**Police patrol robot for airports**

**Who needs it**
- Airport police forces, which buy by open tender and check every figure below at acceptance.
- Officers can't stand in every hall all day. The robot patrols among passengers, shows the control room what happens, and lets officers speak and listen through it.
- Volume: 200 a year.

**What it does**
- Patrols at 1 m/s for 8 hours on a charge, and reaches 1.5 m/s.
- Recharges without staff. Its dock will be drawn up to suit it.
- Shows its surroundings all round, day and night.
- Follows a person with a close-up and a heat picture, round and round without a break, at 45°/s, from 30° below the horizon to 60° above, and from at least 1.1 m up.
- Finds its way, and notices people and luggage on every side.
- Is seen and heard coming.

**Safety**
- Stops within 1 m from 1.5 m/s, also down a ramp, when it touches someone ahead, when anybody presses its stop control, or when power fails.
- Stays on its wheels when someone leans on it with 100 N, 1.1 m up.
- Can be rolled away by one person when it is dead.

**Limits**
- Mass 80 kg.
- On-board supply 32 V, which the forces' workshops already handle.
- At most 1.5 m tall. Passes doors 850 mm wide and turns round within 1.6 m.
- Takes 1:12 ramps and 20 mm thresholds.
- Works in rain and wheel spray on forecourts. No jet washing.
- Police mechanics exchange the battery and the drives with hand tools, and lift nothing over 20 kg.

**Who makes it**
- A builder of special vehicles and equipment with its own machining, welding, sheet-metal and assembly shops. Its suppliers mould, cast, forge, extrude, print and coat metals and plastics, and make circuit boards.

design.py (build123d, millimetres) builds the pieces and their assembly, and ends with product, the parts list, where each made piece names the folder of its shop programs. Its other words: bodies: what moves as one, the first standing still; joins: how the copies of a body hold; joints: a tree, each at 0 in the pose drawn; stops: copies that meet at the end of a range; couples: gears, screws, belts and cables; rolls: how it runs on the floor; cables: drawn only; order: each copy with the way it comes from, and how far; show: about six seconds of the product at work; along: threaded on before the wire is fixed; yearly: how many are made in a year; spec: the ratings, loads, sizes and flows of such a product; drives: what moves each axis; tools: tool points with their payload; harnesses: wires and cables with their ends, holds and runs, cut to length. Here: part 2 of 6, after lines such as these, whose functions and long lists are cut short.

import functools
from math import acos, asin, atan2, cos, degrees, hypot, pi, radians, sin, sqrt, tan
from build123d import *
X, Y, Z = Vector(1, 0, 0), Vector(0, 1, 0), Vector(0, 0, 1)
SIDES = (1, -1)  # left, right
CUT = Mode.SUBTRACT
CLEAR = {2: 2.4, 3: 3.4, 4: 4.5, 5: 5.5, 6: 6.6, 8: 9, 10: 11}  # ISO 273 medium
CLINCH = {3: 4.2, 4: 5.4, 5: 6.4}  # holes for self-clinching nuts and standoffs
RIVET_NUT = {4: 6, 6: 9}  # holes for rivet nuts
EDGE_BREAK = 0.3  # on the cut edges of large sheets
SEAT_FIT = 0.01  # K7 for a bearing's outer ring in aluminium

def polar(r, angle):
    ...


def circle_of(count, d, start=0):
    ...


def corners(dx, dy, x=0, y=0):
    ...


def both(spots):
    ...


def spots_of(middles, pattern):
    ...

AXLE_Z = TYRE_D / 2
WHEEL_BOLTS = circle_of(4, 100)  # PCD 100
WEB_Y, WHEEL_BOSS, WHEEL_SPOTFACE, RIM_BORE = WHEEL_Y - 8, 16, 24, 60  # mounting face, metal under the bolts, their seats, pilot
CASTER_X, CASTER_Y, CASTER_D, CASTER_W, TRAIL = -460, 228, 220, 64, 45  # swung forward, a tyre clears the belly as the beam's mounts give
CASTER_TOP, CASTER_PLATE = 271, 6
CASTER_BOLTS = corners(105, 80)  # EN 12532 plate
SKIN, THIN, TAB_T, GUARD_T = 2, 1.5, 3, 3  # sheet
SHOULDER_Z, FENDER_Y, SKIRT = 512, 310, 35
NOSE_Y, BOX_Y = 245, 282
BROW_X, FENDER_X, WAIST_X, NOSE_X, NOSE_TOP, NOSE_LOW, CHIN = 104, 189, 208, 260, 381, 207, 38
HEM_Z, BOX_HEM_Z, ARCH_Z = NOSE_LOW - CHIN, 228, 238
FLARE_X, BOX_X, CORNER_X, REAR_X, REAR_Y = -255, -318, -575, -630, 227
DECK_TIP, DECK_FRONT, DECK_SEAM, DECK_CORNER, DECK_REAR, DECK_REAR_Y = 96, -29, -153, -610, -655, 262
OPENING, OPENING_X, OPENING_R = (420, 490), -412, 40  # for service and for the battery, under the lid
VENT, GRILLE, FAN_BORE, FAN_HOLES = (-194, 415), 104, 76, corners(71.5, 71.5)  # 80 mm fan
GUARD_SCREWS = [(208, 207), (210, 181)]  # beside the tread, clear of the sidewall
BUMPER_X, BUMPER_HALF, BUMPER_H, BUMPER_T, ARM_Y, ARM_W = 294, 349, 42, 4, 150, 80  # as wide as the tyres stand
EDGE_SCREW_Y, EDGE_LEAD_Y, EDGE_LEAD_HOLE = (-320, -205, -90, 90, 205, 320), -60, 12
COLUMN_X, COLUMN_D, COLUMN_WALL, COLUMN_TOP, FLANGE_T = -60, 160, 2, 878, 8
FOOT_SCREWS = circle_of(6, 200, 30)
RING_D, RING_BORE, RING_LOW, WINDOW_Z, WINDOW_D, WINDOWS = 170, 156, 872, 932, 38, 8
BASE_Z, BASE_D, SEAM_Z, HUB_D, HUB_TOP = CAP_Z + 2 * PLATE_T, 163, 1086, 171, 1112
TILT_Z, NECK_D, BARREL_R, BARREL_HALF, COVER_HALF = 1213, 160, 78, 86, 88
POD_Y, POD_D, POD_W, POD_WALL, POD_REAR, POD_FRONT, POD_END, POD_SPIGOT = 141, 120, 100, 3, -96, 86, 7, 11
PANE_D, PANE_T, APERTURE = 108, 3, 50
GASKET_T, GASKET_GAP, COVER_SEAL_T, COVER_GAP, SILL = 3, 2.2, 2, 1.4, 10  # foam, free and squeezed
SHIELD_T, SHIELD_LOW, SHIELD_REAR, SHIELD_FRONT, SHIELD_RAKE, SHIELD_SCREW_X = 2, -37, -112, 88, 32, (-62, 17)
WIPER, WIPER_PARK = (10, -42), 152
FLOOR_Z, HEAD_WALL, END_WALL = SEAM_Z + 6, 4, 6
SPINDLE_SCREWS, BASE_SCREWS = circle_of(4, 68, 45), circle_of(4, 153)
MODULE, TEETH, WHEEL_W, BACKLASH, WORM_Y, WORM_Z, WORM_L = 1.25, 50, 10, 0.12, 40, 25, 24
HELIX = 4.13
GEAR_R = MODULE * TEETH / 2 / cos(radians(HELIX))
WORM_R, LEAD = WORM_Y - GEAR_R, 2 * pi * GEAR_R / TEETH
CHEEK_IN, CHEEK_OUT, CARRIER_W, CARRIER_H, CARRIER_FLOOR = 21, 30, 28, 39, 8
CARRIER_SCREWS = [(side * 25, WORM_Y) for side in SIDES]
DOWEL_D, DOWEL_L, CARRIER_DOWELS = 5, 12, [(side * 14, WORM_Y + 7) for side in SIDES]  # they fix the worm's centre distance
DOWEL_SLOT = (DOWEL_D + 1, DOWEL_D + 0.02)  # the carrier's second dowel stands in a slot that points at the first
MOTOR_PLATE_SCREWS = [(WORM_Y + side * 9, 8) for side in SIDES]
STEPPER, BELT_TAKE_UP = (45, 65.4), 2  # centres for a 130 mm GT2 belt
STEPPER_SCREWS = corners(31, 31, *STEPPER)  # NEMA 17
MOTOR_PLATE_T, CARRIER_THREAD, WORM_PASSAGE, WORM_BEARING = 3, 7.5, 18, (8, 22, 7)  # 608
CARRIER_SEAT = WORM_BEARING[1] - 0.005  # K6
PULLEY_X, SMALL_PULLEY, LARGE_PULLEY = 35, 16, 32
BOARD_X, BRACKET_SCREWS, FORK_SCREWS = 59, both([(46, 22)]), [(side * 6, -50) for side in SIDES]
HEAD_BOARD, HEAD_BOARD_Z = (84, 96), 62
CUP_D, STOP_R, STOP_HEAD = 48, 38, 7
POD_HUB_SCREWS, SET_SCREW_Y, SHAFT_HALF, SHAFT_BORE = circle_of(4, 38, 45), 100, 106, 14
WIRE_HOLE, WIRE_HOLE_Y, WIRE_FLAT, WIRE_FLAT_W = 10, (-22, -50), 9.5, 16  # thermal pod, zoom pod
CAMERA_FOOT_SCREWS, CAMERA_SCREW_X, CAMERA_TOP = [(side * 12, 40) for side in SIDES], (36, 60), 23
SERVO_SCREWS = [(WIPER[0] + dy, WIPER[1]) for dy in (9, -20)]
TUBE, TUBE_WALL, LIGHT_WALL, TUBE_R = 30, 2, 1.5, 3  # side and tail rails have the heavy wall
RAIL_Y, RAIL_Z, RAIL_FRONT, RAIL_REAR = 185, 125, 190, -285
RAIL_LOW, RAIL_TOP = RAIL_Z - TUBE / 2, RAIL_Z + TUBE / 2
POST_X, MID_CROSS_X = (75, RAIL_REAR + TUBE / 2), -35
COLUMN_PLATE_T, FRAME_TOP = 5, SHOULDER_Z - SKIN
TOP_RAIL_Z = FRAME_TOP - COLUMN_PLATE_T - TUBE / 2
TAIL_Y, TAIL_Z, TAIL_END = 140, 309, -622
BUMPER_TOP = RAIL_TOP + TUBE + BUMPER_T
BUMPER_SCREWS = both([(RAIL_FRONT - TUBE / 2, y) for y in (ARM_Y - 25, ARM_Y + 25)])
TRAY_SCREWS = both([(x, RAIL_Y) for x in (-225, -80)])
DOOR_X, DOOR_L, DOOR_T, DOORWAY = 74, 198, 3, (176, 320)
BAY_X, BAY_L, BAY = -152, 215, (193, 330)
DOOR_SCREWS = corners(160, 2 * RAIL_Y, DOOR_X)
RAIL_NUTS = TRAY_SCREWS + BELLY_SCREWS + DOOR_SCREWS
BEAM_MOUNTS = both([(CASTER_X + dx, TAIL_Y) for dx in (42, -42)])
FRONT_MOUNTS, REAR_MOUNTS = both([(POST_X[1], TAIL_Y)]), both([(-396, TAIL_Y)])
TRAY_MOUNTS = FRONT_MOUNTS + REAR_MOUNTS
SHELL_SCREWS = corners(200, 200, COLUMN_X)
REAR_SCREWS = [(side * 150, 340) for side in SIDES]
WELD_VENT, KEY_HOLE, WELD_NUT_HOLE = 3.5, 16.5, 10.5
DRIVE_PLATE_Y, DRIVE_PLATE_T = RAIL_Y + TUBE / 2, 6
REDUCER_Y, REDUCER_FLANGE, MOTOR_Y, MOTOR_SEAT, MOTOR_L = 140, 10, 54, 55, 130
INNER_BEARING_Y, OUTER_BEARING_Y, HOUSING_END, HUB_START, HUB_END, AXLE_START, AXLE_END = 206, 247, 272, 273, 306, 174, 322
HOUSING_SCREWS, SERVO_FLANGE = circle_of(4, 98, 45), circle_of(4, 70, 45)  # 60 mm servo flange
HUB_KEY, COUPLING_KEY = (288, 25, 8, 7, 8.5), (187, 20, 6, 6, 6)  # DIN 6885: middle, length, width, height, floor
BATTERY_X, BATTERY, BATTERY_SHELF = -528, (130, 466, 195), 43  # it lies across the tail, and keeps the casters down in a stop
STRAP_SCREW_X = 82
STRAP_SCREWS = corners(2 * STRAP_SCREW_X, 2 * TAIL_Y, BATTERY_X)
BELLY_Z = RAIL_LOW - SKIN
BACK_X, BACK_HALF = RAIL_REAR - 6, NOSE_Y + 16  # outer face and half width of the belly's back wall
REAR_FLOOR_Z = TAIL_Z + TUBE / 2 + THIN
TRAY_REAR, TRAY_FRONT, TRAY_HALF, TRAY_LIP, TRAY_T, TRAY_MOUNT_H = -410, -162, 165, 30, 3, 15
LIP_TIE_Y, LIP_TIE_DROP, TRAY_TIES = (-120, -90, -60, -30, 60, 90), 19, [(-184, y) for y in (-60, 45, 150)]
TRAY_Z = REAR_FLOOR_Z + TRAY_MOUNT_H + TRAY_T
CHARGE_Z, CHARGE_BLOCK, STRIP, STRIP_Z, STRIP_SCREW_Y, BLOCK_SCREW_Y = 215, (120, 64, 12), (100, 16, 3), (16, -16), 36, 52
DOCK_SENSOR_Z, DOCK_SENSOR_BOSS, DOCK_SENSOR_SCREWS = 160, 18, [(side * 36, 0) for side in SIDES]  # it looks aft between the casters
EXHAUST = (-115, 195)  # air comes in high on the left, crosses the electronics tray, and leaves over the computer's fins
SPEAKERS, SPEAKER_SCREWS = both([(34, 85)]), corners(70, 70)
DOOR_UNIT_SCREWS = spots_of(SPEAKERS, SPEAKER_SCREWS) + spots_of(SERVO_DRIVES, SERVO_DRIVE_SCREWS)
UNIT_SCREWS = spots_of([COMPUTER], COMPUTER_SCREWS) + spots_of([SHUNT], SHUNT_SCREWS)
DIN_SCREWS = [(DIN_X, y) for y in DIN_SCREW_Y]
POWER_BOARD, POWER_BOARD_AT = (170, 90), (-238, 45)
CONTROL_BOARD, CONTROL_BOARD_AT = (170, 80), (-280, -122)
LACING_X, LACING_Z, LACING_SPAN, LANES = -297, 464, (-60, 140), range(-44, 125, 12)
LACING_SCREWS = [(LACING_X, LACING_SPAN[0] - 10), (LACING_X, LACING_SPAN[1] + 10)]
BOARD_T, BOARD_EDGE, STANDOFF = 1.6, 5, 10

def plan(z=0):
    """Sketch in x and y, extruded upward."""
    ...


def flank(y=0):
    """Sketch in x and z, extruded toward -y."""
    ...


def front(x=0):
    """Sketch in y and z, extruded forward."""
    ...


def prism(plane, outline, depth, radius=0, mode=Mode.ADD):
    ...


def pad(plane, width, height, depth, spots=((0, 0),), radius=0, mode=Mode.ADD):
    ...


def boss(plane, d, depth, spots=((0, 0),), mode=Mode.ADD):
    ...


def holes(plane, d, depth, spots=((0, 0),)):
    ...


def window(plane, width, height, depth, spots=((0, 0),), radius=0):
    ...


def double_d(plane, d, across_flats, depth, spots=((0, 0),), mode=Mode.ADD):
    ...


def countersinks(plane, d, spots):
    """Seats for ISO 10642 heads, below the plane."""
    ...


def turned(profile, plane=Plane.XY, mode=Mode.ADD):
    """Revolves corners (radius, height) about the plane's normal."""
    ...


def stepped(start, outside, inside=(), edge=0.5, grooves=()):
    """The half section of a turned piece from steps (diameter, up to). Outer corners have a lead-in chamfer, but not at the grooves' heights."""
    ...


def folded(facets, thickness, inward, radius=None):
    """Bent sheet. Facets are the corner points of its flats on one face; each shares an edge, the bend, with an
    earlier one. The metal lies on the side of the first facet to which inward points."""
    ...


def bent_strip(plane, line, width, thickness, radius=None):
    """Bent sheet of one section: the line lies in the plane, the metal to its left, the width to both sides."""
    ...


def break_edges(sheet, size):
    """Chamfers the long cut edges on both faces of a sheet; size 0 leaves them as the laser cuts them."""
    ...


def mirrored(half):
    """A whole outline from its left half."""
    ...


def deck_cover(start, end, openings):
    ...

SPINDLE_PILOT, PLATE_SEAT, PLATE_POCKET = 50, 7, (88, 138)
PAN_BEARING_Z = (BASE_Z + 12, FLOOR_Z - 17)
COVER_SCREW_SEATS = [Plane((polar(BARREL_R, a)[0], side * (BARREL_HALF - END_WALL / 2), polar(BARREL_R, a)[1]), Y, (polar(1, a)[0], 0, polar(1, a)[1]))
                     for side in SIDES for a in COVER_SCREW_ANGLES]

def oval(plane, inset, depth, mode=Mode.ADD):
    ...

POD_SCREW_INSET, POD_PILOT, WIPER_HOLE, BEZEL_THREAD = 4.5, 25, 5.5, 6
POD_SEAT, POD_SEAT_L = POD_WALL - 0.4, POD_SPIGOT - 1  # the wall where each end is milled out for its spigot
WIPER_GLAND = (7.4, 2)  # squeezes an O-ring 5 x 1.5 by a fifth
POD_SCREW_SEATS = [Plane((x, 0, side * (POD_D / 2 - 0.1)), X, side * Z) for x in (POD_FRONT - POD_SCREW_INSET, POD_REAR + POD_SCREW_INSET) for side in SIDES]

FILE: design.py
def make_pod_body():
    """An extrusion along x; the wall toward the head is at -y."""
    with BuildPart() as pod:
        oval(front(POD_REAR), 0, POD_FRONT - POD_REAR)
        oval(front(POD_REAR), POD_WALL, POD_FRONT - POD_REAR, CUT)
        oval(front(POD_REAR), POD_SEAT, POD_SEAT_L, CUT)
        oval(front(POD_FRONT), POD_SEAT, -POD_SEAT_L, CUT)
        inner = flank(-POD_W / 2)
        holes(inner, POD_PILOT, -POD_WALL)
        holes(inner, CLEAR[4], -POD_WALL, POD_HUB_SCREWS + [(STOP_R, 0)])
        holes(flank(POD_W / 2), 3, POD_WALL, [(x, 0) for x in SHIELD_SCREW_X])
        for seat in POD_SCREW_SEATS:
            holes(seat, CLEAR[3], -POD_WALL - 1)
            countersinks(seat, 3, [(0, 0)])
    return pod.part


SPIGOT_INSET, CAP_POCKET = POD_SEAT + 0.2, (14, 15)


def pod_end():
    """Flange above z = 0 and spigot below it, with the two screws' threads."""
    oval(plan(), 0, POD_END)
    oval(plan(), SPIGOT_INSET, -POD_SPIGOT)
    for side in SIDES:
        holes(flank(side * POD_D / 2), 3, side * 10, [(0, -GASKET_GAP - POD_SCREW_INSET)])


def make_pod_bezel():
    with BuildPart() as bezel:
        pod_end()
        oval(plan(POD_END), (POD_D - PANE_D) / 2, -PANE_T, CUT)
        back = plan(-POD_SPIGOT)
        holes(back, APERTURE, POD_END + POD_SPIGOT)
        holes(back, WIPER_HOLE, POD_END + POD_SPIGOT, [WIPER])
        holes(back, *WIPER_GLAND, [WIPER])
        holes(back, 3, BEZEL_THREAD, CAMERA_FOOT_SCREWS)
        holes(back, 2, BEZEL_THREAD, SERVO_SCREWS)
    return bezel.part


def make_pod_cap():
    with BuildPart() as cap:
        pod_end()
        oval(plan(-POD_SPIGOT), *CAP_POCKET, CUT)
    return cap.part


def make_pod_gasket():
    with BuildPart() as gasket:
        oval(plan(), 0, GASKET_T)
        oval(plan(), POD_SEAT, GASKET_T, CUT)
    return gasket.part


def sunshield(side):
    """An extruded hood over the top and the outer flank, sawn off at a rake."""
    rake = radians(SHIELD_RAKE)
    with BuildPart() as shield:
        oval(front(SHIELD_REAR), -SHIELD_T, 300)
        oval(front(SHIELD_REAR), 0, 300, CUT)
        prism(front(SHIELD_REAR), [(side * y, z) for y, z in ((70, SHIELD_LOW), (0, SHIELD_LOW), (0, 36), (-70, 36), (-70, -70), (70, -70))], 300, mode=CUT)
        split(bisect_by=Plane((SHIELD_FRONT, 0, 0), Y, (-cos(rake), 0, sin(rake))))
        holes(flank(side * POD_W / 2), CLEAR[3], -side * SHIELD_T, [(x, 0) for x in SHIELD_SCREW_X])
    return shield.part


def make_left_sunshield():
    return sunshield(1)


def make_right_sunshield():
    return sunshield(-1)


WIPER_RISE, BLADE_R, BLADE_L = 9, 38, 48  # the arm over the glass; the blade's middle and length
LEAF_W, LEAF_T, LEAF_DROP, LEAF_FREE = 6, 0.3, 3, 5  # bent 5 degrees further, it presses with 1 N over 2 mm


def make_wiper_arm():
    with BuildPart() as arm:
        prism(plan(), mirrored([(-6, 6), (4, 6), (13, LEAF_W / 2 + 1)]), THIN, 1)
        double_d(plan(), 5.2, 3.7, THIN, mode=CUT)  # fits the two flats on the servo's shaft
    return arm.part


def make_wiper_spring():
    with BuildPart() as leaf:
        bent_strip(flank(), [(5, -LEAF_T), (15, -LEAF_T), (BLADE_R - 7, -LEAF_DROP), (BLADE_R + 3, -LEAF_DROP)], LEAF_W, LEAF_T, 5 * LEAF_T)
    return leaf.part


# ---------------------------------------------------------------- Head, inside
# Pan and tilt each have the same worm drive. Its z is the output axis, measured from the wall or floor that carries it.
# The hardened, polished worm runs in an acetal wheel, packed for life with synthetic gear grease: 105 MPa of contact pressure at 4 N m.
# The clutch is a cartridge, built and set to 5 N m on the bench, which slides onto its shaft. Two linings, pinned to the wheel, run wet
# on the plate and on a keyed washer: 2 faces x 1200 N x 18.7 mm x 0.11. The grease has no PTFE or other solid lubricant.
CLUTCH_D, CLUTCH_SLEEVE, CLUTCH_TAIL, CLUTCH_BORE, CLUTCH_PITCH = 44, 30, 28, 22, 1.5  # M30 x 1.5, for a KM6 nut
LINING_T, LINING_SEAT, LINING_PIN, LINING_PINS = 3, 2, 3, circle_of(3, 37)
LINING_HOLE = LINING_PIN + 0.1  # its play is the head's backlash
CLUTCH_WASHER_T, CLUTCH_SPRING_H, TAB_WASHER_T = 2, 3, 1.25
CLUTCH_Z, GEAR_Z, THREAD_END, CLUTCH_END = 15, WORM_Z - WHEEL_W / 2, 45, 54
LINING_Z = (GEAR_Z + LINING_SEAT - LINING_T, GEAR_Z + WHEEL_W - LINING_SEAT)
CLUTCH_SPRING_Z = LINING_Z[1] + LINING_T + CLUTCH_WASHER_T
TAB_WASHER_Z = CLUTCH_SPRING_Z + CLUTCH_SPRING_H
TAB_SLOT_W, TAB_SLOT_FLOOR = 5, 12.5  # for an MB6 washer
CLUTCH_SCREW_Z, CLUTCH_SCREW_ANGLES, CLUTCH_FLAT, CLUTCH_FLAT_W = (THREAD_END + CLUTCH_END) / 2, (45, 135), 10.5, 10
CLUTCH_FLATS = [Plane((*polar(CLUTCH_FLAT, a), CLUTCH_SCREW_Z), Z, (*polar(1, a), 0)) for a in CLUTCH_SCREW_ANGLES]
CLUTCH_SEAT, PAN_SEAT, TILT_SEAT, WORM_SEAT = 21.97, 40.01, 20.01, 8.005  # ground: f6 for the clutch, k5 for bearings
SPINDLE_TOP, SLIP_RING_D, SPINDLE_BORE, SPINDLE_BORE_END = FLOOR_Z + CLUTCH_END, 16, 30, FLOOR_Z + 8
SPINDLE_PROFILE = stepped(BASE_Z - 5, [(SPINDLE_PILOT - 0.06, BASE_Z), (84, BASE_Z + 9), (47, PAN_BEARING_Z[0]), (PAN_SEAT, PAN_BEARING_Z[1] + 15),
                                       (37.5, PAN_BEARING_Z[1] + 17), (39.9, FLOOR_Z + CLUTCH_Z), (CLUTCH_SEAT, SPINDLE_TOP)],
                          [(SPINDLE_BORE, SPINDLE_BORE_END), (SLIP_RING_D, SPINDLE_TOP)], grooves=[PAN_BEARING_Z[1] + 16, SPINDLE_BORE_END])


def clutch_flats(floor=0):
    for flat in CLUTCH_FLATS:
        window(Plane(Pos(0, 0, floor) * flat.location), CLUTCH_FLAT_W, CLUTCH_BORE, 2)


def make_spindle():
    with BuildPart() as spindle:
        turned(SPINDLE_PROFILE)
        holes(plan(BASE_Z), 6, 9, SPINDLE_SCREWS)
        clutch_flats(FLOOR_Z)
    return spindle.part


TILT_WALL_Y, TILT_BEARING_Y = BARREL_HALF - END_WALL, 68
SHAFT_ENDS = (TILT_WALL_Y - SHAFT_HALF, TILT_WALL_Y + SHAFT_HALF)
TILT_SHAFT_PROFILE = stepped(SHAFT_ENDS[0], [(19.97, -1), (TILT_SEAT, TILT_WALL_Y - TILT_BEARING_Y), (26, CLUTCH_Z),
                                             (CLUTCH_SEAT, TILT_WALL_Y + TILT_BEARING_Y), (TILT_SEAT, 2 * TILT_WALL_Y + 1),
                                             (19.97, SHAFT_ENDS[1])], [(SHAFT_BORE, SHAFT_ENDS[1])], 0.3)
SHAFT_FLAT, SHAFT_FLAT_W, SHAFT_FLAT_Z = 9, 8, [TILT_WALL_Y + side * SET_SCREW_Y for side in SIDES]
WIRE_SEATS = [Plane((0, -WIRE_FLAT, TILT_WALL_Y - y), Z, -Y) for y in WIRE_HOLE_Y]


def make_tilt_shaft():
    """Each pod's wires are gripped by a grommet where they enter and where they leave, and turn with the shaft."""
    with BuildPart() as shaft:
        turned(TILT_SHAFT_PROFILE)
        window(front(-SHAFT_FLAT), 30, SHAFT_FLAT_W, -5, [(0, z) for z in SHAFT_FLAT_Z])
        clutch_flats()
        for seat in WIRE_SEATS:
            window(seat, WIRE_FLAT_W, 30, 5)
            holes(seat, WIRE_HOLE, -WIRE_FLAT)
    return shaft.part


CLUTCH_PLATE_PROFILE = stepped(CLUTCH_Z, [(CLUTCH_D - 0.1, LINING_Z[0]), (CLUTCH_SLEEVE - 0.06, CLUTCH_SPRING_Z + 0.5), (CLUTCH_SLEEVE - 2.4, TAB_WASHER_Z),
                                          (CLUTCH_SLEEVE, THREAD_END), (CLUTCH_TAIL, CLUTCH_END)], [(CLUTCH_BORE, CLUTCH_END)],
                               grooves=[TAB_WASHER_Z - 1])


def make_clutch_plate():
    with BuildPart() as plate:
        turned(CLUTCH_PLATE_PROFILE)
        window(flank(-TAB_SLOT_FLOOR), TAB_SLOT_W, 2 * (CLUTCH_END - LINING_Z[1]), 5, [(0, CLUTCH_END)], TAB_SLOT_W / 2)
        for flat in CLUTCH_FLATS:
            holes(flat, 4, 5)
    return plate.part


def make_clutch_lining():
    with BuildPart() as lining:
        boss(plan(), CLUTCH_D, LINING_T)
        holes(plan(), CLUTCH_SLEEVE + 0.3, LINING_T)
        holes(plan(), LINING_HOLE, LINING_T, LINING_PINS)
    return lining.part


def keyed_ring(d, thickness):
    """A ring for the clutch's sleeve, with a tab in its slot."""
    boss(plan(), d, thickness)
    holes(plan(), CLUTCH_SLEEVE + 0.2, thickness)
    pad(plan(), TAB_SLOT_W - 0.2, 4, thickness, [(0, -TAB_SLOT_FLOOR - 2.3)])


def make_clutch_washer():
    with BuildPart() as washer:
        keyed_ring(CLUTCH_D, CLUTCH_WASHER_T)
    return washer.part


def gear_outline(z):
    """The worm wheel's involute teeth at a height; they wind right-handed. It is hobbed through, without a throat."""
    pressure = radians(20)
    base, root, tip = GEAR_R * cos(pressure), GEAR_R - 1.25 * MODULE, GEAR_R + MODULE
    twist = degrees((z - WORM_Z) * tan(radians(HELIX)) / GEAR_R)

    def half(r):
        roll = acos(base / r)
        return degrees((LEAD / 2 - BACKLASH) / (2 * GEAR_R) + tan(pressure) - pressure - tan(roll) + roll)

    edges = []
    for k in range(TEETH):
        middle = twist + 360 * k / TEETH
        rising = [(*polar(r, middle - half(r)), z) for r in (root, GEAR_R, tip)]
        falling = [(*polar(r, middle + half(r)), z) for r in (tip, GEAR_R, root)]
        edges += [Edge.make_three_point_arc(*rising), Edge.make_line(rising[-1], falling[0]), Edge.make_three_point_arc(*falling),
                  Edge.make_line(falling[-1], (*polar(root, middle + 360 / TEETH - half(root)), z))]
    return Face(Wire(edges))


LINING_SEAT_D, LINING_PIN_HOLE = CLUTCH_D + 0.4, LINING_PIN - 0.1
GEAR_BLANK_PROFILE = stepped(GEAR_Z, [(2 * (GEAR_R + MODULE), GEAR_Z + WHEEL_W)],
                             [(LINING_SEAT_D, GEAR_Z + LINING_SEAT), (CLUTCH_SLEEVE, LINING_Z[1]), (LINING_SEAT_D, GEAR_Z + WHEEL_W)], 0)


def make_worm_wheel():
    with BuildPart() as wheel:
        loft([gear_outline(GEAR_Z), gear_outline(GEAR_Z + WHEEL_W)], ruled=True)
        holes(plan(GEAR_Z), CLUTCH_SLEEVE, WHEEL_W)
        holes(plan(GEAR_Z), LINING_PIN_HOLE, WHEEL_W, LINING_PINS)
        for z in (GEAR_Z, LINING_Z[1]):
            holes(plan(z), LINING_SEAT_D, LINING_SEAT)
    return wheel.part


WORM_END, WORM_FLAT = PULLEY_X + 14, 3.5
WORM_PROFILE = stepped(-CHEEK_IN - 7, [(WORM_SEAT, -CHEEK_IN), (11, -WORM_L / 2), (2 * (WORM_R + MODULE), WORM_L / 2), (11, CHEEK_OUT - 7),
                                       (WORM_SEAT, CHEEK_OUT + 1), (7.98, WORM_END)], edge=0.4)
WORM_ROOT = WORM_R - 1.25 * MODULE


def worm_gap(r):
    return LEAD / 2 + 2 * (r - WORM_R) * tan(radians(20))


def make_worm():
    top = WORM_R + MODULE + 0.3
    with BuildPart() as groove:
        with BuildLine() as path:
            Helix(LEAD, LEAD, WORM_R)
        with BuildSketch(Plane.XZ):
            Polygon(*[(r, side * worm_gap(r) / 2) for r, side in ((WORM_ROOT, -1), (top, -1), (top, 1), (WORM_ROOT, 1))], align=None)
        sweep(path=path.line, is_frenet=True)
    with BuildPart() as worm:
        turned(WORM_PROFILE, Plane.XY.rotated((0, 0, 100)))
        for k in range(-4, 4):
            add(Pos(0, 0, k * LEAD) * groove.part, mode=CUT)
        window(front(WORM_FLAT), 10, WORM_END - PULLEY_X, 2, [(0, (WORM_END + PULLEY_X) / 2)])  # for the pulley's set screw
    return worm.part


def make_worm_carrier():
    with BuildPart() as carrier:
        pad(plan(), 2 * CHEEK_OUT, CARRIER_W, CARRIER_H, [(0, WORM_Y)])
        window(plan(CARRIER_FLOOR), 2 * CHEEK_IN, CARRIER_W, CARRIER_H, [(0, WORM_Y)])
        holes(front(CHEEK_OUT), CARRIER_SEAT, -CHEEK_OUT - CHEEK_IN - WORM_BEARING[2], [(WORM_Y, WORM_Z)])
        holes(front(CHEEK_OUT), WORM_PASSAGE, -2 * CHEEK_OUT, [(WORM_Y, WORM_Z)])
        holes(front(CHEEK_OUT), 4, -CARRIER_THREAD, MOTOR_PLATE_SCREWS)
        holes(plan(), 4, CARRIER_THREAD, CARRIER_SCREWS)
        holes(plan(), DOWEL_D, CARRIER_FLOOR, CARRIER_DOWELS[:1])
        window(plan(), *DOWEL_SLOT, CARRIER_FLOOR, CARRIER_DOWELS[1:], DOWEL_SLOT[1] / 2)
    return carrier.part


def make_motor_plate():
    """Carries the stepper in slots that tension the belt, and keeps the worm's outer bearing in its seat."""
    y, z = STEPPER
    with BuildPart() as plate:
        face = front(CHEEK_OUT)
        prism(face, [(y - 21, 1), (y + 11, 1), (y + 21, z - 24), (y + 21, z + 22), (y - 21, z + 22)], MOTOR_PLATE_T, 3)
        for d, spots in ((22.3, [STEPPER]), (CLEAR[3], STEPPER_SCREWS)):
            window(face, d, d + BELT_TAKE_UP, MOTOR_PLATE_T, spots, d / 2)
        holes(face, 17, MOTOR_PLATE_T, [(WORM_Y, WORM_Z)])
        holes(face, CLEAR[4], MOTOR_PLATE_T, MOTOR_PLATE_SCREWS)
    return plate.part


BEARING_CUP_PROFILE = stepped(TILT_BEARING_Y - 2, [(CUP_D - 0.4, TILT_WALL_Y - 1), (CUP_D + 0.07, BARREL_HALF), (56, BARREL_HALF + 2)],
                              [(36, TILT_BEARING_Y), (42 - SEAT_FIT, BARREL_HALF + 2)], 0.4)


def make_bearing_cup():
    with BuildPart() as cup:
        turned(BEARING_CUP_PROFILE)
    return cup.part


POD_HUB_Y = POD_Y - POD_W / 2 + POD_WALL
POD_HUB_PROFILE = stepped(TILT_WALL_Y, [(24.94, POD_HUB_Y), (48, SHAFT_HALF)], [(20, SHAFT_HALF)])


def make_pod_hub():
    with BuildPart() as hub:
        turned(POD_HUB_PROFILE)
        holes(plan(POD_HUB_Y), 4, SHAFT_HALF - POD_HUB_Y, POD_HUB_SCREWS)
        holes(front(), 5, -30, [(0, SET_SCREW_Y)])
    return hub.part


def board_holes(size):
    return corners(size[0] - 2 * BOARD_EDGE, size[1] - 2 * BOARD_EDGE) + (both([(0, size[1] / 2 - BOARD_EDGE)]) if size[0] > 150 else [])


def make_board_bracket():
    width, height = HEAD_BOARD
    with BuildPart() as bracket:
        bent_strip(flank(), [(BOARD_X - 21, 0), (BOARD_X + SKIN, 0), (BOARD_X + SKIN, HEAD_BOARD_Z + height / 2)], width, SKIN)
        holes(plan(), CLINCH[3], SKIN, BRACKET_SCREWS)
        holes(front(BOARD_X), CLINCH[3], SKIN, [(u, HEAD_BOARD_Z + v) for u, v in board_holes(HEAD_BOARD)])
    return bracket.part


def make_slip_ring_fork():
    """Takes the slip ring's rotor round with the head."""
    high = CLUTCH_END + 4
    with BuildPart() as fork:
        bent_strip(front(), [(-56, 0), (-39, 0), (-39, high), (7, high)], 22, THIN)
        holes(plan(), CLEAR[3], THIN, FORK_SCREWS)
        window(plan(high), 7.2, 26, THIN, [(0, 7)], 1)
    return fork.part


BEZEL_X = POD_FRONT + GASKET_GAP
BEZEL_BACK = BEZEL_X - POD_SPIGOT


def make_camera_bracket():
    with BuildPart() as bracket:
        bent_strip(flank(), [(CAMERA_SCREW_X[0] - 8, CAMERA_TOP), (BEZEL_BACK, CAMERA_TOP), (BEZEL_BACK, CAMERA_FOOT_SCREWS[0][1] + 6)], 36, THIN)
        holes(plan(CAMERA_TOP), CLEAR[3], THIN, [(x, 0) for x in CAMERA_SCREW_X])
        holes(front(BEZEL_BACK), CLEAR[3], -THIN, CAMERA_FOOT_SCREWS)
    return bracket.part


def board(size):
    with BuildPart() as card:
        pad(plan(), *size, BOARD_T)
        holes(plan(), 3.2, BOARD_T, board_holes(size))
    return card.part


def make_head_board():
    return board(HEAD_BOARD)


def make_power_board():
    return board(POWER_BOARD)


def make_control_board():
    return board(CONTROL_BOARD)


# ---------------------------------------------------------------- Frame and floors
CROSS_L, FRONT_TUBE_L, POST_L = 2 * RAIL_Y - TUBE, 2 * RAIL_Y + TUBE, TOP_RAIL_Z - TUBE / 2 - RAIL_TOP
TOP_RAIL_FRONT = POST_X[0] + TUBE / 2
TUBE_TOP, TUBE_LOW = plan(TUBE / 2 - TUBE_WALL), plan(-TUBE / 2)


def tube(start, end, wall=TUBE_WALL):
    pad(front(start), TUBE, TUBE, end - start, radius=TUBE_R)
    window(front(start), TUBE - 2 * wall, TUBE - 2 * wall, end - start, radius=TUBE_R - wall)


def along_rail(spots):
    return [(x, 0) for x, y in spots if y > 0]


def make_side_rail():
    with BuildPart() as rail:
        tube(RAIL_REAR, RAIL_FRONT)
        holes(TUBE_LOW, RIVET_NUT[6], TUBE_WALL, along_rail(RAIL_NUTS))
    return rail.part


def make_cross_tube():
    """Its holes vent the welds, and in the upper tube take rivet nuts."""
    with BuildPart() as member:
        tube(-CROSS_L / 2, CROSS_L / 2, LIGHT_WALL)
        holes(TUBE_TOP, RIVET_NUT[4], TUBE_WALL, [(y, 0) for _, y in FRONT_MOUNTS])
    return member.part


def make_post():
    with BuildPart() as member:
        tube(-POST_L / 2, POST_L / 2, LIGHT_WALL)
        holes(TUBE_LOW, WELD_VENT, LIGHT_WALL)
    return member.part


HORN_END, HORN_RAKE = BUMPER_X - 1.5 * BUMPER_T, degrees(atan2(BUMPER_T, TUBE))


def make_bumper_horn():
    """Carries a foot on the bumper; its raked end clears the channel's bend and takes a bump from the web."""
    with BuildPart() as horn:
        tube(RAIL_FRONT, BUMPER_X, LIGHT_WALL)
        split(bisect_by=Plane((HORN_END, 0, 0), Y, (-TUBE, 0, -BUMPER_T)))
    return horn.part


def make_front_tube():
    with BuildPart() as member:
        tube(-FRONT_TUBE_L / 2, FRONT_TUBE_L / 2, LIGHT_WALL)
        holes(TUBE_TOP, RIVET_NUT[6], TUBE_WALL, [(y, 0) for _, y in BUMPER_SCREWS])
    return member.part


def make_top_rail():
    with BuildPart() as rail:
        tube(RAIL_REAR, TOP_RAIL_FRONT, LIGHT_WALL)
    return rail.part


def make_tail_rail():
    with BuildPart() as rail:
        tube(TAIL_END, RAIL_REAR)
        holes(TUBE_LOW, CLEAR[8], TUBE_WALL, along_rail(BEAM_MOUNTS))
        holes(TUBE_TOP, KEY_HOLE, TUBE_WALL, along_rail(BEAM_MOUNTS))
        holes(TUBE_TOP, RIVET_NUT[4], TUBE_WALL, along_rail(REAR_MOUNTS))
        holes(TUBE_TOP, RIVET_NUT[6], TUBE_WALL, along_rail(STRAP_SCREWS))
    return rail.part


def make_drive_plate():
    """About the axle; it lies on the side rail and the front post."""
    low, ahead = RAIL_Z - AXLE_Z, POST_X[0] + 5
    with BuildPart() as plate:
        face = flank(DRIVE_PLATE_T / 2)
        prism(face, [(-56, low), (ahead, low), (ahead, 56), (-56, 56)], DRIVE_PLATE_T, 12)
        holes(face, HOUSING_PILOT + 0.4, DRIVE_PLATE_T)
        holes(face, 6, DRIVE_PLATE_T, HOUSING_SCREWS)
    return plate.part


def make_column_plate():
    with BuildPart() as plate:
        top = Plane((COLUMN_X, 0, FRAME_TOP))
        pad(top, 230, 2 * RAIL_Y, -COLUMN_PLATE_T, radius=8)
        window(top, 170, 50, -COLUMN_PLATE_T, both([(0, 140)]), 15)
        holes(top, 140, -COLUMN_PLATE_T)
        holes(top, WELD_NUT_HOLE, -COLUMN_PLATE_T, FOOT_SCREWS)
        holes(plan(FRAME_TOP), 5, -COLUMN_PLATE_T, SHELL_SCREWS)
    return plate.part


BEAM_T = 3


def make_caster_beam(edge=EDGE_BREAK):
    with BuildPart() as beam:
        line = [(CASTER_X + u, CASTER_TOP + v) for u, v in ((-75, 19), (-75, 0), (75, 0), (75, 19))]
        bent_strip(flank(), line, 2 * CASTER_Y + 100, BEAM_T)
        holes(plan(CASTER_TOP), CLEAR[10], BEAM_T, both([(CASTER_X + u, CASTER_Y + v) for u, v in CASTER_BOLTS]))
        holes(plan(CASTER_TOP), CLEAR[8], BEAM_T, BEAM_MOUNTS)
        window(plan(CASTER_TOP), 100, 220, BEAM_T, [(CASTER_X, 0)], 25)
        window(plan(CASTER_TOP), 40, 58, BEAM_T, both([(CASTER_X, TAIL_Y + 11)]), 12)
        holes(plan(CASTER_TOP), 70, BEAM_T, both([(CASTER_X, CASTER_Y)]))
        break_edges(beam, edge)
    return beam.part


BOW_FOOT, BOW_TOP = Vector(RAIL_FRONT + 3, 0, BELLY_Z), Vector(NOSE_X - CHIN - 2, 0, HEM_Z - 2)
BOW = Plane(BOW_TOP, Y, Y.cross(BOW_TOP - BOW_FOOT))
BOW_GROMMET, BOW_HOLE, CONDUIT_D = Plane(BOW.location * Pos(EDGE_LEAD_Y, -16)), 14, 9  # the bumper edge's lead
FOAM_T, FOAM_GAP, CORNER_FOAM_T = 6, 4, 12  # between the tub and the shell: free, squeezed, and in the rear corners
TUB_HALF, LIP_Y, LIP_LOW, LIP_TOP = RAIL_Y + 22, NOSE_Y - SKIN - FOAM_GAP, HEM_Z - 6, HEM_Z + 21
AXLE_SLOT = 84  # width of the slot in the shell's wall; the reducers' screws pass it
TONGUE = [(66, LIP_TOP), (56, AXLE_Z + 56), (-56, AXLE_Z + 56), (-66, LIP_TOP)]  # behind the shell's axle slot


def make_belly_plate(edge=EDGE_BREAK):
    """A tub with welded corners. Its lips stand inside the shell's walls, which shed their water over them."""
    def bow_x(z):
        return BOW_FOOT.X + (z - BELLY_Z) * BOW.y_dir.X / BOW.y_dir.Z

    root_gap = 0.35  # of the corners' welds
    seam, relief, top = (SKIN + root_gap) / BOW.y_dir.Z, 3, REAR_FLOOR_Z - 4
    rear, ahead = BACK_X + SKIN + root_gap, bow_x(LIP_LOW) - seam
    nose, tail = (BOW_FOOT.X, TUB_HALF, BELLY_Z), (BACK_X, TUB_HALF, BELLY_Z)
    heel = (TUB_HALF + relief * (LIP_Y - TUB_HALF) / (LIP_LOW - BELLY_Z), BELLY_Z + relief)
    bilge = [nose, tail, (rear, *heel), (rear, LIP_Y, LIP_LOW), (ahead, LIP_Y, LIP_LOW), (bow_x(heel[1]) - seam, *heel)]
    lip = [(x, LIP_Y, z) for x, z in ((rear, LIP_LOW), (ahead, LIP_LOW), (ahead, LIP_TOP), *TONGUE, (rear, LIP_TOP))]
    bow = [nose, (bow_x(LIP_LOW), LIP_Y, LIP_LOW), (BOW_TOP.X, LIP_Y, BOW_TOP.Z)]
    back = [tail, (BACK_X, LIP_Y + SKIN, LIP_LOW), (BACK_X, BACK_HALF, LIP_TOP - CORNER_FOAM_T), (BACK_X, BACK_HALF, top)]
    with BuildPart() as belly:
        folded([mirrored([nose, tail]), mirrored(bow), mirrored(back),
                *[[(x, side * y, z) for x, y, z in facet] for facet in (bilge, lip) for side in SIDES]], SKIN, Z)
        window(flank(LIP_Y), HOUSING_WAIST + 2, 2 * HOUSING_WAIST + 2, 2 * LIP_Y, [(0, AXLE_Z + HOUSING_WAIST / 2)], 5)  # clears the reducers' screws
        floor, wall = plan(BELLY_Z), front(BACK_X)
        window(floor, *BAY, SKIN, [(BAY_X, 0)], 5)
        window(floor, *DOORWAY, SKIN, [(DOOR_X, 0)], 5)
        holes(floor, CLEAR[6], SKIN, RAIL_NUTS)
        window(wall, TUBE + 12, 2 * TUBE + 10, SKIN, [(y * TAIL_Y, top) for y in SIDES], 3)
        holes(wall, FAN_BORE, SKIN, [EXHAUST])
        holes(wall, CLEAR[4], SKIN, spots_of([EXHAUST], FAN_HOLES))
        holes(wall, CLINCH[4], SKIN, [(y * BLOCK_SCREW_Y, CHARGE_Z) for y in SIDES])
        window(wall, 2 * STRIP_SCREW_Y + 18, 52, SKIN, [(0, CHARGE_Z)], 4)
        holes(wall, DOCK_SENSOR_BOSS + 0.5, SKIN, [(0, DOCK_SENSOR_Z)])
        holes(wall, CLINCH[4], SKIN, spots_of([(0, DOCK_SENSOR_Z)], DOCK_SENSOR_SCREWS))
        holes(BOW_GROMMET, BOW_HOLE, -SKIN)
        window(BOW, TUBE + 6, 2 * TUBE + 8, -SKIN, [(y * ARM_Y, 0) for y in SIDES], 3)  # round the horns
        break_edges(belly, edge)
    return belly.part


def make_side_gasket():
    """On the tub's lip and tongue. The shell's wall squeezes it by a third, and the foam ring fills its hole."""
    ahead, (nut_x, nut_z) = BOW_TOP.X + 0.5, GUARD_SCREWS[1]
    with BuildPart() as gasket:
        face = flank(FOAM_T / 2)
        prism(face, [(FLARE_X, LIP_LOW + 2), (ahead, LIP_LOW + 2), (ahead, nut_z - 5), (nut_x - 6, nut_z - 5), (nut_x - 12, LIP_TOP), *TONGUE,
                     (FLARE_X, LIP_TOP)], FOAM_T)
        holes(face, AXLE_SLOT + 2, FOAM_T, [(0, AXLE_Z)])
    return gasket.part


def make_foam_ring():
    """Grips the axle housing and fills the shell's slot round it. It is slit below, and pulls out to bare the reducer's screws."""
    with BuildPart() as ring:
        boss(plan(), AXLE_SLOT + 2, 2 * FOAM_T)
        holes(plan(), HOUSING_WAIST - 2, 2 * FOAM_T)
        window(plan(), AXLE_SLOT, 0.5, 2 * FOAM_T, [(-AXLE_SLOT / 2, 0)])
    return ring.part


def flare_y(x):
    return NOSE_Y + (BOX_Y - NOSE_Y) * (x - FLARE_X) / (BOX_X - FLARE_X)


def make_corner_gasket():
    """Fills the wedge between the tub's lip, its back wall and the shell's flare."""
    rear = BACK_X + SKIN
    with BuildPart() as gasket:
        prism(plan(-CORNER_FOAM_T / 2), [(FLARE_X, LIP_Y), (FLARE_X, NOSE_Y), (rear, flare_y(rear)), (rear, LIP_Y)], CORNER_FOAM_T)
    return gasket.part


def make_back_gasket():
    """On the tub's back wall. Its edges bear on the flares, the rear floor and the tail rails."""
    low, step, top, half = LIP_TOP - CORNER_FOAM_T, FLOOR_SEAL_Z - FLOOR_SEAL[1] / 2, REAR_FLOOR_Z - 0.5, flare_y(BACK_X)
    edge = [(BACK_HALF, top), (BACK_HALF, step), (half, step), (half, low), (half - 20, low), (half - 20, TAIL_Z - TUBE)]
    with BuildPart() as gasket:
        prism(front(BACK_X), edge + [(-y, z) for y, z in reversed(edge)], -FOAM_T)
        window(front(BACK_X), TUBE - 2, 2 * TUBE - 2, -FOAM_T, [(side * TAIL_Y, TAIL_Z + TUBE / 2) for side in SIDES])
    return gasket.part


def make_bow_gasket():
    """Along the top of the tub's bow. It bears on the chin, and closes round the horns and the bumper's arms."""
    middle = BOW.offset(FOAM_T / 2)
    horn, arm, top = ((z - middle.origin.Z) / middle.y_dir.Z for z in (RAIL_TOP, BUMPER_TOP - BUMPER_T, BUMPER_TOP))
    with BuildPart() as gasket:
        pad(plan(), 2 * NOSE_Y - SKIN, 12, FOAM_T, [(0, -1)])
        for y in (ARM_Y, -ARM_Y):
            pad(plan(), ARM_W + 12, top - horn + 20, FOAM_T, [(y, (top + horn) / 2 - 4)], 2)
            window(plan(), TUBE - 1, top - horn, FOAM_T, [(y, (top + horn) / 2)], TUBE_R)
            window(plan(), ARM_W - 1, top - arm, FOAM_T, [(y, (top + arm) / 2)])
    return gasket.part


def make_computer_tray(edge=EDGE_BREAK):
    """With the computer it is lower than the belly's ground clearance, and slides out from under the robot."""
    with BuildPart() as tray:
        pad(plan(BELLY_Z), BAY_L, FRONT_TUBE_L, -DOOR_T, [(BAY_X, 0)], 10)
        holes(plan(BELLY_Z), CLEAR[6], -DOOR_T, TRAY_SCREWS)
        holes(plan(BELLY_Z), CLINCH[4], -DOOR_T, UNIT_SCREWS)
        break_edges(tray, edge)
    return tray.part


STRAP_T, STRAP_W, STRAP_R, BATTERY_PAD_T, PAD_GAP = 2, 40, 4, 5, 3.5
STRAP_HALF, STRAP_H, STRAP_END = BATTERY[0] / 2 + PAD_GAP, BATTERY[2] + PAD_GAP, STRAP_SCREW_X + 9


def make_battery_strap():
    half = [(STRAP_END, 0), (STRAP_HALF, 0), (STRAP_HALF, STRAP_H)]
    with BuildPart() as strap:
        bent_strip(flank(), [(-x, z) for x, z in half] + half[::-1], STRAP_W, STRAP_T, STRAP_R)
        holes(plan(), CLEAR[6], STRAP_T, [(side * STRAP_SCREW_X, 0) for side in SIDES])
    return strap.part


def make_rear_floor():
    """The roof of the caster well; its tongue lies on the upper cross tube."""
    low, back, half, tongue = REAR_FLOOR_Z - THIN, REAR_X + SKIN, BOX_Y - 4, CROSS_L / 2 - 5
    corner = (back, REAR_Y - 4, low)
    outline = [(RAIL_REAR + TUBE - 2, tongue), (BACK_X + 3, tongue), (BACK_X + 3, BACK_HALF - 1), (BOX_X - 1, half), (CORNER_X + 2, half)]
    with BuildPart() as floor:
        folded([mirrored([*[(x, y, low) for x, y in outline], corner]), mirrored([corner, (back, corner[1], low + 28)])], THIN, Z)
        holes(plan(low), CLEAR[4], THIN, TRAY_MOUNTS)
        holes(plan(low), CLEAR[6], THIN, STRAP_SCREWS)
        holes(front(back), CLINCH[5], THIN, REAR_SCREWS)
    return floor.part

def make_electronics_tray():
    standoffs = spots_of([POWER_BOARD_AT], [(v, u) for u, v in board_holes(POWER_BOARD)]) + spots_of([CONTROL_BOARD_AT], board_holes(CONTROL_BOARD))
    with BuildPart() as tray:
        top = plan(TRAY_Z)
        folded([mirrored([(x, TRAY_HALF, TRAY_Z) for x in (TRAY_FRONT, TRAY_REAR)]),
                mirrored([(TRAY_FRONT, TRAY_HALF, z) for z in (TRAY_Z, TRAY_Z - TRAY_LIP)])], TRAY_T, -Z)
        window(top, 50, 130, -TRAY_T, [POWER_BOARD_AT], 12)
        window(top, 130, 44, -TRAY_T, [CONTROL_BOARD_AT], 12)
        window(top, 3, 8, -TRAY_T, spots_of(TRAY_TIES, [(4, 0), (-4, 0)]), 1.5)  # a pair for each cable tie
        window(front(TRAY_FRONT), 3, 8, -TRAY_T, [(y + side * 5, TRAY_Z - LIP_TIE_DROP) for y in LIP_TIE_Y for side in SIDES], 1.5)
        holes(top, CLEAR[4], -TRAY_T, TRAY_MOUNTS)
        holes(top, CLINCH[4], -TRAY_T, LACING_SCREWS + DIN_SCREWS)
        holes(top, CLINCH[3], -TRAY_T, standoffs)
    return tray.part


def make_lacing_bar():
    """The leads cross it on the webs between its tie slots."""
    right, left = LACING_SPAN
    line = [(left + 18, TRAY_Z + SKIN), (left, TRAY_Z + SKIN), (left, LACING_Z), (right, LACING_Z), (right, TRAY_Z + SKIN), (right - 18, TRAY_Z + SKIN)]
    with BuildPart() as bar:
        bent_strip(front(LACING_X), line, 22, SKIN)
        window(plan(LACING_Z), 8, 3, -SKIN, [(LACING_X, y + LANES.step / 2) for y in (LANES.start - LANES.step, *LANES)], 1.5)
        holes(plan(TRAY_Z), CLEAR[4], SKIN, LACING_SCREWS)
    return bar.part


def make_service_door(edge=EDGE_BREAK):
    """Comes down with the servo drives and the speakers, and lets the gear motors out."""
    with BuildPart() as door:
        top = plan(BELLY_Z)
        pad(top, DOOR_L, FRONT_TUBE_L, -DOOR_T, [(DOOR_X, 0)], 10)
        window(top, 54, 4, -DOOR_T, [(x, y + 8 * k) for x, y in SPEAKERS for k in range(-3, 4)], 2)
        holes(top, CLEAR[6], -DOOR_T, DOOR_SCREWS)
        holes(top, CLINCH[4], -DOOR_T, DOOR_UNIT_SCREWS)
        break_edges(door, edge)
    return door.part


STRIP_SCREWS = [(side * STRIP_SCREW_Y, z) for z in STRIP_Z for side in SIDES]
BLOCK_R, BLOCK_SCREWS = 6, [(side * BLOCK_SCREW_Y, 0) for side in SIDES]


def make_charge_block():
    width, height, depth = CHARGE_BLOCK
    with BuildPart() as block:
        pad(plan(), width, height, depth, radius=BLOCK_R)
        holes(plan(), CLEAR[4], depth, STRIP_SCREWS + BLOCK_SCREWS)
    return block.part


def make_charge_strip():
    with BuildPart() as strip:
        pad(plan(), *STRIP, radius=4)
        holes(plan(), CLEAR[4], STRIP[2], [(side * STRIP_SCREW_Y, 0) for side in SIDES])
        countersinks(plan(STRIP[2]), 4, [(side * STRIP_SCREW_Y, 0) for side in SIDES])
    return strip.part


# ---------------------------------------------------------------- Wheel drive; z runs outward along the axle
FLANGE_Y, REDUCER_SEAT, HOUSING_PILOT, HOUSING_WAIST, DRIVER_HOLE = DRIVE_PLATE_Y + DRIVE_PLATE_T, REDUCER_Y + 10, 84, 60, 9.5
CIRCLIP_Y, COUPLING_Y, COUPLING_D, COUPLING_PORT = OUTER_BEARING_Y + 15, (146, 198), 45, 8
COUPLING_SCREWS = [(0, COUPLING_Y[0] + 10), (0, COUPLING_Y[1] - 10)]
AXLE_HOUSING_PROFILE = stepped(REDUCER_Y, [(82, REDUCER_SEAT), (HOUSING_WAIST, DRIVE_PLATE_Y - 2), (HOUSING_PILOT, FLANGE_Y), (116, FLANGE_Y + 10),
                                           (HOUSING_WAIST, HOUSING_END)],
                               [(50, INNER_BEARING_Y - 4), (46, INNER_BEARING_Y), (52 - SEAT_FIT, CIRCLIP_Y), (55, CIRCLIP_Y + 2.15),
                                (52, HOUSING_END)], grooves=[REDUCER_SEAT, CIRCLIP_Y + 1])


def make_axle_housing():
    with BuildPart() as housing:
        turned(AXLE_HOUSING_PROFILE, Plane.XY.rotated((0, 0, 90)))
        holes(plan(FLANGE_Y), CLEAR[6], 10, HOUSING_SCREWS)
        holes(plan(REDUCER_Y), CLEAR[5], REDUCER_SEAT - REDUCER_Y, SERVO_FLANGE)
        holes(plan(FLANGE_Y + 10), DRIVER_HOLE, -20, SERVO_FLANGE)  # the reducer's screws go in through these, from outside
        holes(front(), COUPLING_PORT, 45, COUPLING_SCREWS)  # reach the coupling's set screws
    return housing.part


AXLE_SEAT = 25.01  # ground k5
AXLE_PROFILE = stepped(AXLE_START, [(18.98, INNER_BEARING_Y - 2), (AXLE_SEAT, INNER_BEARING_Y + 15), (31, OUTER_BEARING_Y), (AXLE_SEAT, CIRCLIP_Y),
                                    (24.97, HUB_END - 1), (17.7, HUB_END + 2), (20, AXLE_END)])
KEY_FIT = 0.03  # P9


def keyseat(key):
    middle, length, width, _, floor = key
    window(front(floor), width - KEY_FIT, length, 10, [(0, middle)], width / 2)


def make_axle():
    with BuildPart() as axle:
        turned(AXLE_PROFILE, Plane.XY.rotated((0, 0, 90)))
        keyseat(HUB_KEY)
        keyseat(COUPLING_KEY)
    return axle.part


SEAL_TRACK = 32  # plunge ground
SEAL_SLEEVE_PROFILE = stepped(CIRCLIP_Y, [(SEAL_TRACK, HUB_START)], [(25, HUB_START)])


def make_seal_sleeve():
    with BuildPart() as sleeve:
        turned(SEAL_SLEEVE_PROFILE)
    return sleeve.part


HUB_FLANGE, HUB_KEYWAY, HUB_RELIEF, HUB_RELIEFS = 12, 15.8, 24, circle_of(4, 88, 45)
WHEEL_HUB_PROFILE = stepped(HUB_START, [(46, WEB_Y - HUB_FLANGE), (122, WEB_Y), (RIM_BORE, HUB_END)], [(25, HUB_END)])


def make_wheel_hub():
    with BuildPart() as hub:
        turned(WHEEL_HUB_PROFILE, Plane.XY.rotated((0, 0, 45)))
        window(plan(HUB_START), HUB_KEYWAY, HUB_KEY[2], HUB_END - HUB_START, [(HUB_KEYWAY / 2, 0)])
        holes(plan(WEB_Y), 10, -HUB_FLANGE, WHEEL_BOLTS)
        holes(plan(WEB_Y), HUB_RELIEF, -HUB_FLANGE, HUB_RELIEFS)
    return hub.part


# ---------------------------------------------------------------- Standard parts
HEADS = {"ISO4762": {2: (3.8, 2, 1.5), 3: (5.5, 3, 2.5), 4: (7, 4, 3), 5: (8.5, 5, 4), 6: (10, 6, 5), 8: (13, 8, 6)},
         "ISO7380": {3: (5.7, 1.65, 2), 4: (7.6, 2.2, 2.5), 5: (9.5, 2.75, 3), 6: (10.5, 3.3, 4)}}  # across, high, key


def hexagon(plane, across_flats, depth, mode=Mode.ADD):
    prism(plane, circle_of(6, across_flats / cos(pi / 6)), depth, mode=mode)


@functools.cache
def make_screw(standard, d, length):
    with BuildPart() as screw:
        turned([(0, 0), (0, -length), (0.38 * d, -length), (d / 2, 0.12 * d - length), (d / 2, 0)])
        if standard == "ISO4017":
            hexagon(plan(), 1.6 * d, 0.64 * d)
        elif standard == "ISO10642":
            turned([(0, 0), (0, -0.62 * d), (d / 2, -0.62 * d), (1.12 * d, 0)])
            hexagon(plan(), 0.65 * d, -0.4 * d, CUT)
        elif standard == "ISO4026":
            hexagon(plan(), d / 2, -d / 2, CUT)
        else:
            across, high, key = HEADS[standard][d]
            rim = [(0.5, 0.9), (0.45, 1)] if standard == "ISO4762" else [(0.5, 0.15), (0.42, 0.6), (0.25, 1)]
            turned([(0, 0), (across / 2, 0), *[(r * across, z * high) for r, z in rim], (0, high)])
            hexagon(plan(high), key, -0.55 * high, CUT)
    return screw.part


def make_nut(d, across_flats, height):
    with BuildPart() as nut:
        hexagon(plan(), across_flats, height)
        holes(plan(), d, height)
    return nut.part


def make_ring(bore, outside, width):  # seals are drawn without their lips, bearings without their balls
    with BuildPart() as ring:
        boss(plan(), outside, width)
        holes(plan(), bore, width)
    return ring.part


def make_circlip(bore, outside, width):
    with BuildPart() as clip:
        add(make_ring(bore, outside, width))
        window(plan(), outside / 2, 8, width, [(outside / 2, 0)])
    return clip.part


def make_locknut(d, outside, height):
    with BuildPart() as nut:
        add(make_ring(d, outside, height))
        window(plan(), 5, 5, height, circle_of(4, outside + 1))
    return nut.part


def make_tab_washer():
    """One of its thirteen tabs is bent up into a slot of the nut."""
    with BuildPart() as washer:
        keyed_ring(38, TAB_WASHER_T)
        for k in range(1, 13):
            pad(plan().rotated((0, 0, 360 * k / 13)), TAB_SLOT_W - 0.2, 7, TAB_WASHER_T, [(0, 21)])
        pad(plan(), TAB_SLOT_W - 0.2, 4, TAB_WASHER_T, [(0, 20)])
        pad(plan(), TAB_SLOT_W - 0.2, TAB_WASHER_T, 5, [(0, 22 - TAB_WASHER_T / 2)])
    return washer.part


def make_key(key):
    middle, length, width, height, floor = key
    with BuildPart() as feather:
        pad(front(floor), width, length, height, [(0, middle)], width / 2)
    return feather.part


def make_clinch_nut(d, outside, height):
    with BuildPart() as nut:
        turned(stepped(-0.9, [(CLINCH[d], 0), (outside, height)], [(d, height)], 0))
    return nut.part


def make_rivet_nut(d, length):  # drawn without the bulge that setting raises behind the wall
    with BuildPart() as nut:
        boss(plan(), RIVET_NUT[d], -length)
        holes(plan(), d, -length)
    return nut.part


def make_weld_nut():
    with BuildPart() as nut:
        hexagon(plan(), 14, 5.6)
        boss(plan(), WELD_NUT_HOLE - 0.2, -0.9)
        holes(plan(-0.9), 8, 6.5)
    return nut.part


def make_o_ring(bore, cord):
    with BuildPart() as ring:
        Torus((bore + cord) / 2, cord / 2)
    return ring.part


def make_grommet(hole, bore, depth):  # drawn without its slit and its inner lip
    with BuildPart() as grommet:
        turned(stepped(-depth, [(1.025 * hole, 0), (hole + 4, 2)], [(bore, 2)]))
    return grommet.part


def make_cover_seal():
    """Foam tape round the head's opening."""
    with BuildPart() as tape:
        boss(flank(BARREL_HALF), 2 * (BARREL_R + COVER_SEAL_T), 2 * BARREL_HALF)
        holes(flank(BARREL_HALF), 2 * BARREL_R, 2 * BARREL_HALF)
        split(bisect_by=Plane.XY)
        window(plan(SILL), 2 * NECK_D, 2 * TILT_WALL_Y, NECK_D)
        for seat in COVER_SCREW_SEATS:
            holes(seat.offset(-1), COVER_SPACER_D, COVER_SEAL_T + 2)
    return tape.part


def make_seam_seal():
    """Foam tape on the front deck's edge; the lid squeezes it by a third."""
    with BuildPart() as tape:
        add(deck_cover(DECK_SEAM - GASKET_T / 2, DECK_SEAM + GASKET_T / 2, []))
    return tape.part


def make_coaming():
    """Keeps what creeps under the lid's rim out of the service opening."""
    length, width = OPENING
    with BuildPart() as strip:
        pad(plan(SHOULDER_Z), length + 18, width + 18, 10, [(OPENING_X, 0)], OPENING_R + 9)
        window(plan(SHOULDER_Z), length + 2, width + 2, 10, [(OPENING_X, 0)], OPENING_R + 1)
    return strip.part


FLOOR_SEAL, FLOOR_SEAL_Z = (3, 12), REAR_FLOOR_Z - THIN / 2


def make_floor_seal():
    """Foam tape on the rear box's wall; the floor's edge squeezes it by a third."""
    width, height = FLOOR_SEAL
    with BuildPart() as strip:
        with BuildSketch():
            Polygon(*mirrored([(FLARE_X, NOSE_Y), (BOX_X, BOX_Y), (CORNER_X, BOX_Y), (REAR_X, REAR_Y)]), align=None)
            offset(amount=-SKIN, kind=Kind.INTERSECTION)
            offset(amount=-width, kind=Kind.INTERSECTION, mode=CUT)
            Polygon((BACK_X + 3, REAR_Y - 4), (BACK_X + 3, BOX_Y), (REAR_X, BOX_Y), (REAR_X, REAR_Y - 4), align=None, mode=Mode.INTERSECT)
        extrude(amount=height / 2, both=True)
    return strip.part


def make_dowel(d, length):
    with BuildPart() as pin:
        turned(stepped(0, [(d, length)], edge=d / 10))
    return pin.part


def make_mic_vent():
    with BuildPart() as vent:
        add(Pos(0, 0, -10) * make_ring(RING_BORE - 0.8, RING_BORE, 20))
        boss(front(), 10, RING_D, mode=Mode.INTERSECT)
    return vent.part


def make_microphone():
    """A capsule in a rubber boot, whose rim is bonded to the ring's bore all round the vent."""
    with BuildPart() as boot:
        boss(front(RING_BORE / 2 - MIC_L), 15, MIC_L)
        boss(plan(-10).rotated((0, 0, 90)), RING_BORE, 20, mode=Mode.INTERSECT)
        holes(front(RING_BORE / 2), 10.5, -1)
        sockets("Microphone")
    return boot.part


def make_battery_pad():
    with BuildPart() as foam:
        pad(plan(), STRAP_W - 10, 110, BATTERY_PAD_T)
    return foam.part


COVER_SPACER_D, SADDLE_H, MIC_L = 4.5, 5, 8


def make_tie_mount():
    """The bundle lies along x on its saddle."""
    with BuildPart() as mount:
        pad(plan(), 19, 19, 1.5, radius=2)
        pad(plan(), 10, 6, SADDLE_H)
        window(plan(1.5), 5, 6, 2)
    return mount.part


def make_beam_mount():
    with BuildPart() as mount:
        turned([(0, 0), (20, 0), (20, 3), (17, 10), (20, 17), (20, 20), (0, 20)])
        holes(plan(), 8, 9)
        holes(plan(20), 8, -9)
    return mount.part
